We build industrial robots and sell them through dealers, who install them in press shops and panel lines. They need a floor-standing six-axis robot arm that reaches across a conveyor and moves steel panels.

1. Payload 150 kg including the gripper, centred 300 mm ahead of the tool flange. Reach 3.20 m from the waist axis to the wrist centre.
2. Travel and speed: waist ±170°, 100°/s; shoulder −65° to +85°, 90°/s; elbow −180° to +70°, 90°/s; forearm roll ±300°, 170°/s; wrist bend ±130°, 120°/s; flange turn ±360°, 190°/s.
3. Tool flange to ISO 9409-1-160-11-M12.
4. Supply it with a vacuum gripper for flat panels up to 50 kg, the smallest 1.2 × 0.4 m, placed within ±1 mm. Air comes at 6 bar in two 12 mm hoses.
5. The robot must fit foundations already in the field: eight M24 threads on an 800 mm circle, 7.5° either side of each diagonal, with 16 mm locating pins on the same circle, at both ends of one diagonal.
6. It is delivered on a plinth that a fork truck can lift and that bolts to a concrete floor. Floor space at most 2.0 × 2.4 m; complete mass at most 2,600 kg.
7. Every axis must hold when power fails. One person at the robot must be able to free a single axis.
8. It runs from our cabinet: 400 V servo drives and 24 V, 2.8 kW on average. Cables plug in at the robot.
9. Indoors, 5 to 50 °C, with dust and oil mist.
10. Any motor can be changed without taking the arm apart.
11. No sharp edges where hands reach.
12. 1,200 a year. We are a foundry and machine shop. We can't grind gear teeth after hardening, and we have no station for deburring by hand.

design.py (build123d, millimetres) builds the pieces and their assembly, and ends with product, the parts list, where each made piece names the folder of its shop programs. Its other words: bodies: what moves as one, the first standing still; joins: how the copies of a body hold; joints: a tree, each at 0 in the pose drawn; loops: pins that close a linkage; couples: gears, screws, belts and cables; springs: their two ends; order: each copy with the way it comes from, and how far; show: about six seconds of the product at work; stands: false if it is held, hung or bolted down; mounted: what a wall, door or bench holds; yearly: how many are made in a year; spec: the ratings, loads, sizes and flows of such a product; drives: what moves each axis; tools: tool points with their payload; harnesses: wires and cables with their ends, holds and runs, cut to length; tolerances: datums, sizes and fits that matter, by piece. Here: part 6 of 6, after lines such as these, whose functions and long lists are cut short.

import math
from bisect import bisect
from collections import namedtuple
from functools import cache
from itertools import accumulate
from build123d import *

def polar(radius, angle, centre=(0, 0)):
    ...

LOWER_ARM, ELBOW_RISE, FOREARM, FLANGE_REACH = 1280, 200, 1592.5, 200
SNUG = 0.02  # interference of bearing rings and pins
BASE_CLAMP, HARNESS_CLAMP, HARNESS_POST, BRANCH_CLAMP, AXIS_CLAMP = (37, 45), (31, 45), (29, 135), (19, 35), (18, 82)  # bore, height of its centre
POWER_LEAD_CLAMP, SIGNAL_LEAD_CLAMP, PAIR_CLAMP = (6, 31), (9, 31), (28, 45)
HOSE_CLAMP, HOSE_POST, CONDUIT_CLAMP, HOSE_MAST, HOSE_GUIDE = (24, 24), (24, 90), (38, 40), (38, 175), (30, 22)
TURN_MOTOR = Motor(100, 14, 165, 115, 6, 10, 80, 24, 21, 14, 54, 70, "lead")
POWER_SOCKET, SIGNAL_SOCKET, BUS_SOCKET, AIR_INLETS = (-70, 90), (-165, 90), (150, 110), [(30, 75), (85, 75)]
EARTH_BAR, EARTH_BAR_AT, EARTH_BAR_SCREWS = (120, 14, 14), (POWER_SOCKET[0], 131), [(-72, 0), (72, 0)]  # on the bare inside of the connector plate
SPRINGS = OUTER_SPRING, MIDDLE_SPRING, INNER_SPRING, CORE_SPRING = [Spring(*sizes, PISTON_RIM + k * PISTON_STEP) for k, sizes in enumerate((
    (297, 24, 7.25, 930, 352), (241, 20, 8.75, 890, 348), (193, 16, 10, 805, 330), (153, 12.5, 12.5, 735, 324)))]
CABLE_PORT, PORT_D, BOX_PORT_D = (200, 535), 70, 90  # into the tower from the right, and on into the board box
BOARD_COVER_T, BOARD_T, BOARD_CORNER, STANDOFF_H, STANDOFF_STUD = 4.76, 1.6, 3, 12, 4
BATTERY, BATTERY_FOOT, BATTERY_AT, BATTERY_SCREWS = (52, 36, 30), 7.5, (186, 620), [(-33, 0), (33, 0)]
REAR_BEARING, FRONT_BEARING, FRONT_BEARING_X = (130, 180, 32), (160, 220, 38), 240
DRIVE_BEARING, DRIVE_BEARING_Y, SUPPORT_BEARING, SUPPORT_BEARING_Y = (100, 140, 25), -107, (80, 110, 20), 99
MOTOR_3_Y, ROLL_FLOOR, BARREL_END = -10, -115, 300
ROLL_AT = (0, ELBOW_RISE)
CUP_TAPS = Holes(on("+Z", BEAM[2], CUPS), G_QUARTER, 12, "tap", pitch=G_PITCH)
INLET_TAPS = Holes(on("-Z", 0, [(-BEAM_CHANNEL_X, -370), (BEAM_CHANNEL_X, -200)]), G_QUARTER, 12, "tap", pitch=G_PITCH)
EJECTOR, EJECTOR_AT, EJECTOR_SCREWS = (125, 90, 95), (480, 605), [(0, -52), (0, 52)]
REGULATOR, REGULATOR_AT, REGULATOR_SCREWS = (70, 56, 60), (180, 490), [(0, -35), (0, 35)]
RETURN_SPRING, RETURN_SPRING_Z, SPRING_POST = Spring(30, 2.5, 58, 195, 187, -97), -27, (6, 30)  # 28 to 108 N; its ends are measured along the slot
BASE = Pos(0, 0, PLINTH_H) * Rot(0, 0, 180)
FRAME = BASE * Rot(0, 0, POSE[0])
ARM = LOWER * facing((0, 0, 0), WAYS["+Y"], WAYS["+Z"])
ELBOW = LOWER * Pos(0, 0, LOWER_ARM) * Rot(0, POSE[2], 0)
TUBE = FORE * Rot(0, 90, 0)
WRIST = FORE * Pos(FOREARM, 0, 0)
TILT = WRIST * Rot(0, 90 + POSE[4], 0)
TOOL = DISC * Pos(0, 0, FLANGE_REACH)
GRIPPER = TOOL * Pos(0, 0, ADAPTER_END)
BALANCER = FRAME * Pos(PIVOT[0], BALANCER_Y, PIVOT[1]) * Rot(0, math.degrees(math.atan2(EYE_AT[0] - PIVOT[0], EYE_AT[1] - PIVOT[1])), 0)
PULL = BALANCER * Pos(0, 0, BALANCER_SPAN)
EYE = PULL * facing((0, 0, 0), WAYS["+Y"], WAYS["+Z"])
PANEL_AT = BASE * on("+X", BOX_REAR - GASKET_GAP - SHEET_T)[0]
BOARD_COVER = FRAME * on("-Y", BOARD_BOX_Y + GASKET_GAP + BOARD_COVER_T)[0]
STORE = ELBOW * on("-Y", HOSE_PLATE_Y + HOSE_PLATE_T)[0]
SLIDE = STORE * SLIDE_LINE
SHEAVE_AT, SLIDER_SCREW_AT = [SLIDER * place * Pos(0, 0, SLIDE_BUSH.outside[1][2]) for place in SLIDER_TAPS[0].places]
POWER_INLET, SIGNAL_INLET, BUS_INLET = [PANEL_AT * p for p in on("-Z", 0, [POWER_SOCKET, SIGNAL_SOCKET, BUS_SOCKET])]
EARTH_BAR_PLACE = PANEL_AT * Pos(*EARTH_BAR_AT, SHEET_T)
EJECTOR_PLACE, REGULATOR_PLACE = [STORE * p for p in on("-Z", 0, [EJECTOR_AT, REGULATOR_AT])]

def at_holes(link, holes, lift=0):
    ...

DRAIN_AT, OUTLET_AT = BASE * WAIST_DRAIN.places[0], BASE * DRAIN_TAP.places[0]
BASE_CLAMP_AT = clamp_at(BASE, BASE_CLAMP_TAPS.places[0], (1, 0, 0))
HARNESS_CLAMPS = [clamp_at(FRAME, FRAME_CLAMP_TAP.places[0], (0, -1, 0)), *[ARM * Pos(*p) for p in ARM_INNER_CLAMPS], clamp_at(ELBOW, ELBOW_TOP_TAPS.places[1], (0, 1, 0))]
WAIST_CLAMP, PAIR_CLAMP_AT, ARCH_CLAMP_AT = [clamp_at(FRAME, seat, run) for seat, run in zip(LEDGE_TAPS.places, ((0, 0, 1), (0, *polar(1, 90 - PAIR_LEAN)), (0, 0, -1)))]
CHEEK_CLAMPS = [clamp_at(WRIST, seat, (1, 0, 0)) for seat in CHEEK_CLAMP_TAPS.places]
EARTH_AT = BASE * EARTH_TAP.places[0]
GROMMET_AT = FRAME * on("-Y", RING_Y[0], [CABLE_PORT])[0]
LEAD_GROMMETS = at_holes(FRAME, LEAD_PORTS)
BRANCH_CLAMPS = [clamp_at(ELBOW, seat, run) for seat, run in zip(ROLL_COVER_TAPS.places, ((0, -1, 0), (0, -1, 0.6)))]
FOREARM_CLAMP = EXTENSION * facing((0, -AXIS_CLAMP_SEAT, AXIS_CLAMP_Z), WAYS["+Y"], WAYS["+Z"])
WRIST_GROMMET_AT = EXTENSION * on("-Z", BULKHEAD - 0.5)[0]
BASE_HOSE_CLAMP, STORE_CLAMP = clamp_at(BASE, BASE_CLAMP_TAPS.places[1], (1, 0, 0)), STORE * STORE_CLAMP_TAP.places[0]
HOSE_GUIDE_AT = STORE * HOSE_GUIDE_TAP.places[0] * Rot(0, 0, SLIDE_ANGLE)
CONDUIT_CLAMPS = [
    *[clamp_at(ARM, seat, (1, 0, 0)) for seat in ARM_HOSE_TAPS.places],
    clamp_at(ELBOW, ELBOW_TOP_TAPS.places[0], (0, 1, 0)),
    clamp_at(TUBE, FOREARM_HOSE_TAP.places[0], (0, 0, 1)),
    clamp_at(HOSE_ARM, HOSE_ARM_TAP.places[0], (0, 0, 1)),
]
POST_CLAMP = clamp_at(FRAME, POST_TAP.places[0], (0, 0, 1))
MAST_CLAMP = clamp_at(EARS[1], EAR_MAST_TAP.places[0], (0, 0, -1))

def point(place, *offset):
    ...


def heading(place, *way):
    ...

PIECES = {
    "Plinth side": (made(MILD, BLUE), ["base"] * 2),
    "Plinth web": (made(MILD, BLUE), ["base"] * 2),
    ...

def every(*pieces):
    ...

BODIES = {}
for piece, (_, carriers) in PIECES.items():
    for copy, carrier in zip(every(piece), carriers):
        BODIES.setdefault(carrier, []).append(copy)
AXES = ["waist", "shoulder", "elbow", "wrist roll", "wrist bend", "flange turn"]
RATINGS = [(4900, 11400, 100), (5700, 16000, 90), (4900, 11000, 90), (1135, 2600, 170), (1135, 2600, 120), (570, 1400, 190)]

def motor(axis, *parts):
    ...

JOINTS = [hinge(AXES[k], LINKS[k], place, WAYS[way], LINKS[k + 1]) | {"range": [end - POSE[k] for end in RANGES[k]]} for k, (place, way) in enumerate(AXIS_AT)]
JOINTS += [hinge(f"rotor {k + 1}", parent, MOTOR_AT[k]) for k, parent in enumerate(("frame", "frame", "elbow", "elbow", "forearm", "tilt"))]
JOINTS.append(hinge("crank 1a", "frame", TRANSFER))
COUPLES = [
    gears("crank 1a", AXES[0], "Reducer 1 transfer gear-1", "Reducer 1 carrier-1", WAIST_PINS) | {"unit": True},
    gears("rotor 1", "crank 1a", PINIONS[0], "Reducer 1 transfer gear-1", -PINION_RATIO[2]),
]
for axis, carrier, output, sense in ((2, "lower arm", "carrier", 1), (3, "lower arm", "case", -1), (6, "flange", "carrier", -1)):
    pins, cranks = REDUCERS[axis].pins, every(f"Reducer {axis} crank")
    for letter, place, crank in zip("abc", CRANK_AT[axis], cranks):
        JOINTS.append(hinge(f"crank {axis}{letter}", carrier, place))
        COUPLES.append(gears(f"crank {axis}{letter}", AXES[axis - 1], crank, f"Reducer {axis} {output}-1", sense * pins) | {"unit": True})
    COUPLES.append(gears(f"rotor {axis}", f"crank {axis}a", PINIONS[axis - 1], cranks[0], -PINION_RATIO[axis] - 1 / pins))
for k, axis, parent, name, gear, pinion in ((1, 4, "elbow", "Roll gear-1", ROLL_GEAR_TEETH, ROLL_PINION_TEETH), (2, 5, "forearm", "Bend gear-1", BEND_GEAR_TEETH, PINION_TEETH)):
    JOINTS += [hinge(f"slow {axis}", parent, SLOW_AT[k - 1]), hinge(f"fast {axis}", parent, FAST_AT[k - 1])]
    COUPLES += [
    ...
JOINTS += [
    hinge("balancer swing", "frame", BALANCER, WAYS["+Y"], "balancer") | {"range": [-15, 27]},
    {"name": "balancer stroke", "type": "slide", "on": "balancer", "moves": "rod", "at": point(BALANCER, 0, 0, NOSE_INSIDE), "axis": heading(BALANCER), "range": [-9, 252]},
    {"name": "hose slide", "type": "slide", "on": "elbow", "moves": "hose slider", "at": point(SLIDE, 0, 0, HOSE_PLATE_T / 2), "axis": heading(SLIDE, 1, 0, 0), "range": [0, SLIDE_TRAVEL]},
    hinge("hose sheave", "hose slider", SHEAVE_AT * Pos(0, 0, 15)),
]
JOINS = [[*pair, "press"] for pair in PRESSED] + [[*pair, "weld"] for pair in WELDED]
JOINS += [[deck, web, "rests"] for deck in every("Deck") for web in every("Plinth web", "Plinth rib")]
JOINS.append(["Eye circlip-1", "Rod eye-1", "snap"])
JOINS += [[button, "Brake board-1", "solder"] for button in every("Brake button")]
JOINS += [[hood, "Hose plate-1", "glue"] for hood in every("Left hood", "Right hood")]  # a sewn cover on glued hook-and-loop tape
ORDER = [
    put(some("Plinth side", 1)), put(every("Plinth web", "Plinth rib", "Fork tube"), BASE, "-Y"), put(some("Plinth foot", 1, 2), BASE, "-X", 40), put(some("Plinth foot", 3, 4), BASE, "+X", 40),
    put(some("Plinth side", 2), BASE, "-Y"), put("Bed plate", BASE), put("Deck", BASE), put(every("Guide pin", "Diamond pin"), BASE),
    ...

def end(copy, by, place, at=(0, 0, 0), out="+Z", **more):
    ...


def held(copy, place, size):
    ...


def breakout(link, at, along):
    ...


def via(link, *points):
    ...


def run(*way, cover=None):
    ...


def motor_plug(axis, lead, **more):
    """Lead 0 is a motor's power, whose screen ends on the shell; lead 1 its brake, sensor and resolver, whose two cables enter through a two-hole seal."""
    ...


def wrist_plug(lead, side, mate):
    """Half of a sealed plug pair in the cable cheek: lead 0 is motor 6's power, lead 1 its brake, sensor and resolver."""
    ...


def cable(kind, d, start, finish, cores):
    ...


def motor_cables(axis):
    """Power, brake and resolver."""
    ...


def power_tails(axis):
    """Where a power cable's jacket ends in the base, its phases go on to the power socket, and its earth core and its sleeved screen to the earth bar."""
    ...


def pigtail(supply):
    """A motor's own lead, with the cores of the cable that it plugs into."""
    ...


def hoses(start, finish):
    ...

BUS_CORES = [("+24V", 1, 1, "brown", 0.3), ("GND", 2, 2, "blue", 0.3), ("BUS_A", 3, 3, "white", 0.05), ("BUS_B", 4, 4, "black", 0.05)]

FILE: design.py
NODE_CORES = [(net, pin, {"brown": 1, "white": 2, "blue": 3, "black": 4}[colour], colour, amps) for net, pin, _, colour, amps in BUS_CORES]  # M12, IEC 60947-5-2
# The release line and the standing 24 V lie in jackets of their own, so that no chafed core can hold the brakes open.
BRAKE_FEEDS = [cable("2x1 robot cable", 6.1, "power", "brakes", [("RELEASE", 25, 1, "orange", 6), ("GND", 26, 4, "blue", 6)]),
               cable("2x1 robot cable", 6.1, "power", "brakes", [("+24V", 32, 2, "red", 6), ("GND", 31, 5, "black", 6)]),
               cable("2x0.34 robot cable", 4.6, "power", "brakes", [("PTC6", 28, 3, "violet", 0.01), ("PTC0", 29, 6, "white", 0.01)])]
SERVICE_LOOP = 110  # spare in each lead of the board box, by which the cover comes off with its plugs in
# The harness is finished and tested on the bench. It goes in from the base, plugs first, through two-part clamps and split grommets; its two inserts are then fixed in the sockets' housings.
MOTOR_HARNESS = {
    "name": "Motor harness", "after": "@connector plate",

    "ends": {
        "power": end("Connector plate-1", "heavy-duty 32", POWER_INLET, (0, 0, -20), "-Z", drawn="Power socket-1", amps=40, mm2=6),
        "jackets": {"by": "strip", "at": point(BASE_CLAMP_AT, -35, 0, BASE_CLAMP[1]), "along": heading(BASE, -1, 0, 0)},
        "bar": end("Earth bar-1", "ferrule", EARTH_BAR_PLACE, (0, 0, EARTH_BAR[2]), row=heading(EARTH_BAR_PLACE, 1, 0, 0), pitch=8),
        "signal": end("Connector plate-1", "M23 12", SIGNAL_INLET, (0, 0, -14), "-Z", drawn="Round socket-1"),
        "earth": end("Earth stud-1", "ring M6", EARTH_AT, (0, 0, 6), "+Y"),
        "brakes": {"board": "Brake board-1", "ref": "J1"}, "bus": {"board": "Measuring board-1", "ref": "J1", "keyed": "coded housing"},
        **{f"brake{axis}": {"board": "Brake board-1", "ref": f"J{axis + 1}", "keyed": "axis number on a sleeve"} for axis in range(1, 7)},
        **{f"resolver{axis}": {"board": "Measuring board-1", "ref": f"J{axis + 2}", "keyed": "axis number on a sleeve"} for axis in range(1, 7)},
        **{f"{plug}{axis}": motor_plug(axis, lead, **({"exit": [0, 0, (1, -1)[lead]]} if axis == 1 else {})) for axis in range(1, 6) for lead, plug in enumerate("ms")},
        "m6": wrist_plug(0, -1, "Motor 6 power lead.plug"), "s6": wrist_plug(1, -1, "Motor 6 signal lead.plug"),
    },
    "holds": {
        **{name: held(copy, place, HARNESS_CLAMP) for name, copy, place in zip(("frame", "arm foot", "arm head", "elbow"), every("Harness clamp"), HARNESS_CLAMPS)},
        **{name: held(copy, place, BRANCH_CLAMP) for name, copy, place in zip(("cover side", "cover rear"), every("Branch clamp"), BRANCH_CLAMPS)},
        "base": held("Base clamp-1", BASE_CLAMP_AT, BASE_CLAMP), "waist": held("Harness post-1", WAIST_CLAMP, HARNESS_POST), "forearm": held("Forearm clamp-1", FOREARM_CLAMP, AXIS_CLAMP),
        **{f"lead port {k}": {"by": f"Lead grommet-{k}", "at": point(place, 0, 0, 5), "along": heading(place)} for k, place in enumerate(LEAD_GROMMETS, 1)},
        "pair": held("Power cable clamp-1", PAIR_CLAMP_AT, PAIR_CLAMP), "arch": held("Power cable clamp-2", ARCH_CLAMP_AT, PAIR_CLAMP),
        "bulkhead": {"by": "Wrist grommet-1", "at": point(WRIST_GROMMET_AT, 0, 0, -7), "along": heading(TUBE)},
        "port": {"by": "Grommet-1", "at": point(GROMMET_AT, 0, 0, -7), "along": heading(GROMMET_AT, 0, 0, -1)},
        "fork": breakout(FRAME, (110, -86, 620), (0.05, -0.05, -1)), "tower": breakout(FRAME, (CABLE_PORT[0], 30, CABLE_PORT[1]), (0, 1, 0)), "upper arm": breakout(ELBOW, (285, 215, 170), (0, 0.15, -1)),
    },
    "runs": [
        run("power", 160, "jackets"), run("bar", 170, "jackets"), run("jackets", 35, "base"), run("earth", 210, "jackets"), run("signal", 250, "base"),
        # The cables lie loose in two bundles, without sleeves, and twist as they rise along axis 1 from the base to the clamps on the tower's ledge. They turn aside only above these.
        run("base", 1025, *via(BASE, (-280, -25, 45), (-110, -25, 32), (-20, -20, 130), (-16, -14, 340), (-28, -3, 520), (-36, 3, 650)), "waist"),
        run("waist", 283, *via(FRAME, (-16, -9, 760), (35, -40, 785), (87, -72, 760)), "arch", cover="sleeve"),
        run("arch", 70, "fork", cover="sleeve"), run("fork", 185, *via(FRAME, (135, -95, 565), (185, -75, 538)), "port"), run("port", 49, "tower"), run("tower", 205, "lead port 1"), run("tower", 165, "lead port 2"),
        *[run("tower", length + SERVICE_LOOP, plug) for plug, length in (("brakes", 195), ("bus", 185))],
        *[run("tower", length + SERVICE_LOOP, f"brake{axis}") for axis, length in enumerate((150, 150, 155, 168, 175, 185), 1)],
        *[run("tower", length + SERVICE_LOOP, f"resolver{axis}") for axis, length in enumerate((160, 165, 180, 180, 200, 200), 1)],
        run("lead port 1", 315, *via(FRAME, (10, 160, 440), (-35, 210, 510)), "s1", cover="white sleeve"),
        run("lead port 2", 490, *via(FRAME, (25, 140, 525), (15, 200, 610), (60, 265, 740)), "s2", cover="white sleeve"),
        run("base", 1070, *via(BASE, (-280, -50, 45), (-90, -45, 32), (20, -18, 130), (26, -14, 340), (40, 0, 520), (51, 22, 650)), "pair"),
        run("pair", 345, *via(FRAME, (35, 110, 775), (-20, 200, 755)), "m1", cover="white sleeve"), run("pair", 375, *via(FRAME, (35, 105, 785), (15, 215, 805)), "m2", cover="white sleeve"),
        run("fork", 325, *via(FRAME, (122, -110, 520), (170, -185, 420)), "frame", cover="sleeve"),
        run("frame", 990, *via(FRAME, (195, -420, 410), (250, -540, 560), (325, -450, 740)), *via(ARM, (60, 40, -335), (170, 60, -290)), "arm foot", cover="sleeve"),
        run("arm foot", 800, *via(ARM, (650, 55, -280)), "arm head", cover="sleeve"),
        run("arm head", 1130, *via(ARM, (1170, 5, -280), (1275, 0, -370)), *via(ELBOW, (60, -470, 105), (180, -390, 295), (230, -180, 372)), "elbow", cover="sleeve"),
        run("elbow", 350, *via(ELBOW, (260, 150, 325)), "upper arm", cover="sleeve"),
        *[run("upper arm", length, *via(ELBOW, (260, 240, 40)), plug, cover="sleeve") for plug, length in (("m3", 250), ("s3", 260))],
        *[run("upper arm", 280, *via(ELBOW, (275, 215, 80), (220, 205, 40)), plug, cover="sleeve") for plug in ("m4", "s4")],
        run("upper arm", 720, *via(ELBOW, (250, 270, 70), (120, 305, 65), (-135, 305, 80), (-226, 280, 76)), "cover side", cover="sleeve"),
        run("cover side", 170, "cover rear", cover="sleeve"),
        run("cover rear", 1525, *via(ELBOW, (-315, -25, 160), (-320, -20, 215), (-240, 0, 208), (300, 0, ELBOW_RISE)), "forearm"),
        run("forearm", 115, "bulkhead"),
        *[run("bulkhead", length, *via(WRIST, (-390, 55, 0)), plug) for plug, length in (("m5", 185), ("s5", 200))],
        *[run("bulkhead", 250, *via(WRIST, (-392, 55, side * 14), (-376, 115, side * 28), (-325, 136, side * 38)), plug) for plug, side in (("m6", 1), ("s6", -1))],
    ],
    "wires": [["PE", "power.PE", "bar.1", "6 mm2 green-yellow"], ["PE", "bar.2", "earth.1", "6 mm2 green-yellow"], *[wire for axis in range(1, 7) for wire in power_tails(axis)]],
    "cables": [*[c for axis in range(1, 7) for c in motor_cables(axis)], cable("4x0.25 screened robot cable, twisted pairs", 5.2, "signal", "bus", BUS_CORES), *BRAKE_FEEDS],
}
MOTOR_6_POWER, *MOTOR_6_SIGNALS = map(pigtail, motor_cables(6))
MOTOR_6_LEADS = [{
    "name": f"Motor 6 {name} lead", "after": copy,
    "ends": {"motor": end("Turn motor case-1", "lead", TILT, (0, TURN_MOTOR.side / 2, -8 * side), "+Y"), "plug": wrist_plug(k, 1, f"Motor harness.{plug}")},
    "holds": {"cheek": held(copy, CHEEK_CLAMPS[k], POWER_LEAD_CLAMP)},
    "runs": [run("motor", 350, *via(WRIST, (4, 118, 7 * side), (45, 152, 28 * side), (35, 152, 78 * side), (-45, 145, 70 * side)), "cheek"), run("cheek", 67 + 3 * side, "plug")],
    "cables": cables,
} for k, (name, copy, plug, side, cables) in enumerate((
    ("power", "Lead clamp-1", "m6", 1, [MOTOR_6_POWER | {"kind": "4x0.5 screened robot cable for 360 degrees of twist a metre, 600 V", "d": 5.8}]), ("signal", "Signal lead clamp-1", "s6", -1, MOTOR_6_SIGNALS)))]
DRAIN_HOSE = {
    "name": "Drain hose", "after": "Drain outlet-1",
    "ends": {"reducer": end("Drain fitting-1", "fitting", DRAIN_AT, (0, 0, 20)), "outlet": end("Drain outlet-1", "fitting", OUTLET_AT, (0, 0, -32), "-Z")},
    "runs": [run("reducer", 165, "outlet")], "cables": [{"kind": "PU hose 8x6", "d": 8, "from": "reducer", "to": "outlet"}],
}
BATTERY_LEAD = {
    "name": "Battery lead", "after": "Board screw-1",
    "ends": {"battery": end("Backup battery-1", "JST XH 2", BOARD_COVER, (*BATTERY_AT, BOARD_COVER_T + BATTERY[2])), "board": {"board": "Measuring board-1", "ref": "J2"}},
    "runs": [run("battery", 190, *via(FRAME, (250, 125, 636)), "board", cover="twisted")],
    "wires": [["VBAT", "battery.1", "board.1", "AWG24 red", 0.05], ["GND", "battery.2", "board.2", "AWG24 black", 0.05]],
}
LOWER_DRESS_PACK = {
    "name": "Lower dress pack", "after": "Hose plate screw, thread lock-1",
    "ends": {
        **{f"inlet{k}": end(f"Air inlet-{k}", "fitting", PANEL_AT, (*at, 20)) for k, at in enumerate(AIR_INLETS, 1)},
        **{f"regulator{k}": end("Pressure regulator-1", "fitting", REGULATOR_PLACE, (x, REGULATOR[1] / 2, 40), "+Y") for k, x in enumerate((-16, 16), 1)},
        "socket": end("Connector plate-1", "M23 12", BUS_INLET, (0, 0, -14), "-Z", drawn="Round socket-2", fitted_in_place=True),
        "node": end("Vacuum ejector-1", "M12 4", EJECTOR_PLACE, (-10, EJECTOR[1] / 2, 60), "+Y"),
    },
    "holds": {
        **{name: held(copy, place, CONDUIT_CLAMP) for name, copy, place in zip(("arm foot", "arm head", "elbow"), every("Conduit clamp"), CONDUIT_CLAMPS)},
        "base": held("Hose clamp-1", BASE_HOSE_CLAMP, HOSE_CLAMP), "post": held("Hose post-1", POST_CLAMP, HOSE_POST), "mast": held("Hose mast-1", MAST_CLAMP, HOSE_MAST),
    },
    "runs": [
        run("inlet1", 185, "base"), run("inlet2", 190, "base"), run("socket", 240, "base"),
        run("base", 1110, *via(BASE, (-280, 35, 55), (-110, 30, 45), (0, 25, 150), (10, 25, 340)), "post"),
        run("post", 815, *via(FRAME, (-15, 30, 835), (-200, 20, 865), (-335, -90, 880)), "mast"),
        run("mast", 1735, *via(FRAME, (-335, -560, 800), (-180, -690, 560), (150, -680, 640), (360, -470, 1000)), "arm foot", cover="conduit 29"),
        run("arm foot", 435, "arm head", cover="conduit 29"),
        run("arm head", 1260, *via(ARM, (1130, -80, -420), (1300, -150, -490)), *via(ELBOW, (0, -460, 210), (165, -250, 345)), "elbow", cover="conduit 29"),
        run("elbow", 160, "regulator1"), run("elbow", 160, "regulator2"), run("elbow", 460, *via(ELBOW, (240, 125, 410), (420, 135, 430)), "node"),
    ],
    "cables": [*hoses("inlet", "regulator"), cable("4x0.34 screened robot cable, twisted pairs", 6.5, "socket", "node", NODE_CORES)],
}
EJECTOR_FEEDS = [{
    "name": f"Ejector feed {k}", "after": "Hose plate screw, thread lock-1",
    "ends": {f"regulator{k}": end("Pressure regulator-1", "fitting", REGULATOR_PLACE, (REGULATOR[0] / 2, y, 40), "+X"), f"ejector{k}": end("Vacuum ejector-1", "fitting", EJECTOR_PLACE, (-EJECTOR[0] / 2, y + 15, 70), "-X")},
    "runs": [run(f"regulator{k}", 245, f"ejector{k}")], "cables": [hoses("regulator", "ejector")[k - 1]],
} for k, y in enumerate((-13, 13), 1)]
UPPER_DRESS_PACK = {
    "name": "Upper dress pack", "after": "Hose plate screw, thread lock-1",
    "ends": {
        **{f"ejector{k}": end("Vacuum ejector-1", "fitting", EJECTOR_PLACE, (-EJECTOR[0] / 2, y, 28), "-X") for k, y in enumerate((-30, -5), 1)},
        **{f"gripper{k}": end(f"Gripper fitting-{k}", "fitting", place, (0, 0, 26)) for k, place in enumerate(at_holes(GRIPPER, INLET_TAPS), 1)},
    },
    "holds": {
        "store": held("Hose clamp-2", STORE_CLAMP, HOSE_CLAMP),
        **{name: held(copy, place, CONDUIT_CLAMP) for name, copy, place in zip(("forearm", "tool"), every("Conduit clamp")[3:], CONDUIT_CLAMPS[3:])},
    },
    "runs": [
        run("ejector1", 250, "store"), run("ejector2", 265, "store"),
        run("store", 1765, *via(STORE, (-20, 695, 27)), *via(SHEAVE_AT, *[(*polar(72, a), 15) for a in range(90, 271, 45)]), point(HOSE_GUIDE_AT, 0, 0, HOSE_GUIDE[1]),
            *via(ELBOW, (235, 40, 675), (370, 30, 580), (520, 10, 400)), "forearm"),
        # The loop at the wrist is what two turns of axis 6 and the swing of axis 5 use up.
        run("forearm", 1880, *via(WRIST, (-450, 10, 165), (-100, 80, 210), (190, 220, 215)), "tool", cover="conduit 29"),
        run("tool", 965, *via(TOOL, (-260, 220, 130), (-170, -80, 90), (-90, -290, -20)), "gripper1"),
        run("tool", 895, *via(TOOL, (-250, 230, 120), (-140, 10, 80), (-50, -140, -10), (30, -190, -25)), "gripper2"),
    ],
    "cables": hoses("ejector", "gripper"),
}
HARNESSES = [MOTOR_HARNESS, *MOTOR_6_LEADS, DRAIN_HOSE, BATTERY_LEAD, LOWER_DRESS_PACK, *EJECTOR_FEEDS, UPPER_DRESS_PACK]


def bearing_seats(band, *seats):
    return {"features": [{"at": list(at), "d": d, "size": band} for d, at in seats]}


def move(seconds, *angles):
    return {"move": dict(zip(AXES, angles)), "seconds": seconds}


product = {
    "name": "Six-axis industrial robot arm, 150 kg, 3.20 m",
    "yearly": 1200,
    "pieces": {name: entry if "bought" in entry else {"folder": name.lower().replace(" ", "_")} | entry for name, (entry, _) in PIECES.items()},
    "bodies": BODIES,
    "joins": JOINS,
    "joints": JOINTS,
    "couples": COUPLES,
    "loops": [{"between": ["rod", "lower arm"], "at": point(EYE), "axis": heading(EYE)}],
    "springs": [{"copy": copy, "from": ["balancer", point(BALANCER, 0, 0, s.floor)], "to": ["rod", point(PULL, 0, 0, s.seat)]} for copy, s in zip(every("Outer spring", "Middle spring", "Inner spring", "Core spring"), SPRINGS)]
    + [{"copy": "Return spring-1", "from": ["elbow", point(SLIDE, RETURN_SPRING.seat, 0, RETURN_SPRING_Z)], "to": ["hose slider", point(SLIDE, RETURN_SPRING.floor, 0, RETURN_SPRING_Z)]}],
    "drives": [{"joint": AXES[k], "by": motor(k + 1, "stator", "rotor"), "rated": rated, "peak": peak, "speed": speed, "brake": True} for k, (rated, peak, speed) in enumerate(RATINGS)],
    "tools": [{"on": "Tool flange-1", "at": point(TOOL), "payload_kg": 150}],
    "harnesses": HARNESSES,
    "order": ORDER,
    "show": [move(0.8, 0, 4, 2, 0, -6, 0), move(1, 0, -12, -8, 0, 20, 0), move(1.8, -110, -5, -20, 90, -20, 90), move(1.4, -170, 25, -12, 0, -13, 180), move(2.2, 0, 0, 0, 0, 0, 0)],
    "tolerances": {
        "Elbow housing": bearing_seats("JS6", (REAR_BEARING[1] - SNUG, (ROLL_FLOOR + 15, *ROLL_AT)), (FRONT_BEARING[1] - SNUG, (FRONT_BEARING_X + 15, *ROLL_AT))),
        "Arm shaft": bearing_seats("js6", (REAR_BEARING[0] + SNUG, (0, 0, ROLL_FLOOR + 15)), (FRONT_BEARING[0] + SNUG, (0, 0, FRONT_BEARING_X + 15))),
        "Wrist fork": bearing_seats("JS6", (DRIVE_BEARING[1] - SNUG, (0, DRIVE_BEARING_Y - 8, 0)), (SUPPORT_BEARING[1] - SNUG, (0, SUPPORT_BEARING_Y + 8, 0))),
        "together": [["Elbow housing", "Roll gear cover"], ["Wrist fork", "Bend gear cover"], ["Bend gear", "Tilt housing"], ["Drive trunnion", "Tilt housing"]]},
    "stands": False,  # the floor anchors belong to the building
    "mounted": every("Plinth foot"),
    "spec": {"grams": 2020000, "volts": 400, "watts": 2800, "celsius": [5, 50], "mates": [["Tool flange-1", "PCD 160"]],
             "flows": [{"of": "air", "bar": 0.6, "in": point(cup, 0, 0, 20), "out": point(fitting, 0, 0, 20), "bore": 5} for cup, fitting in zip(at_holes(GRIPPER, CUP_TAPS)[5::6], at_holes(GRIPPER, INLET_TAPS))]},
}
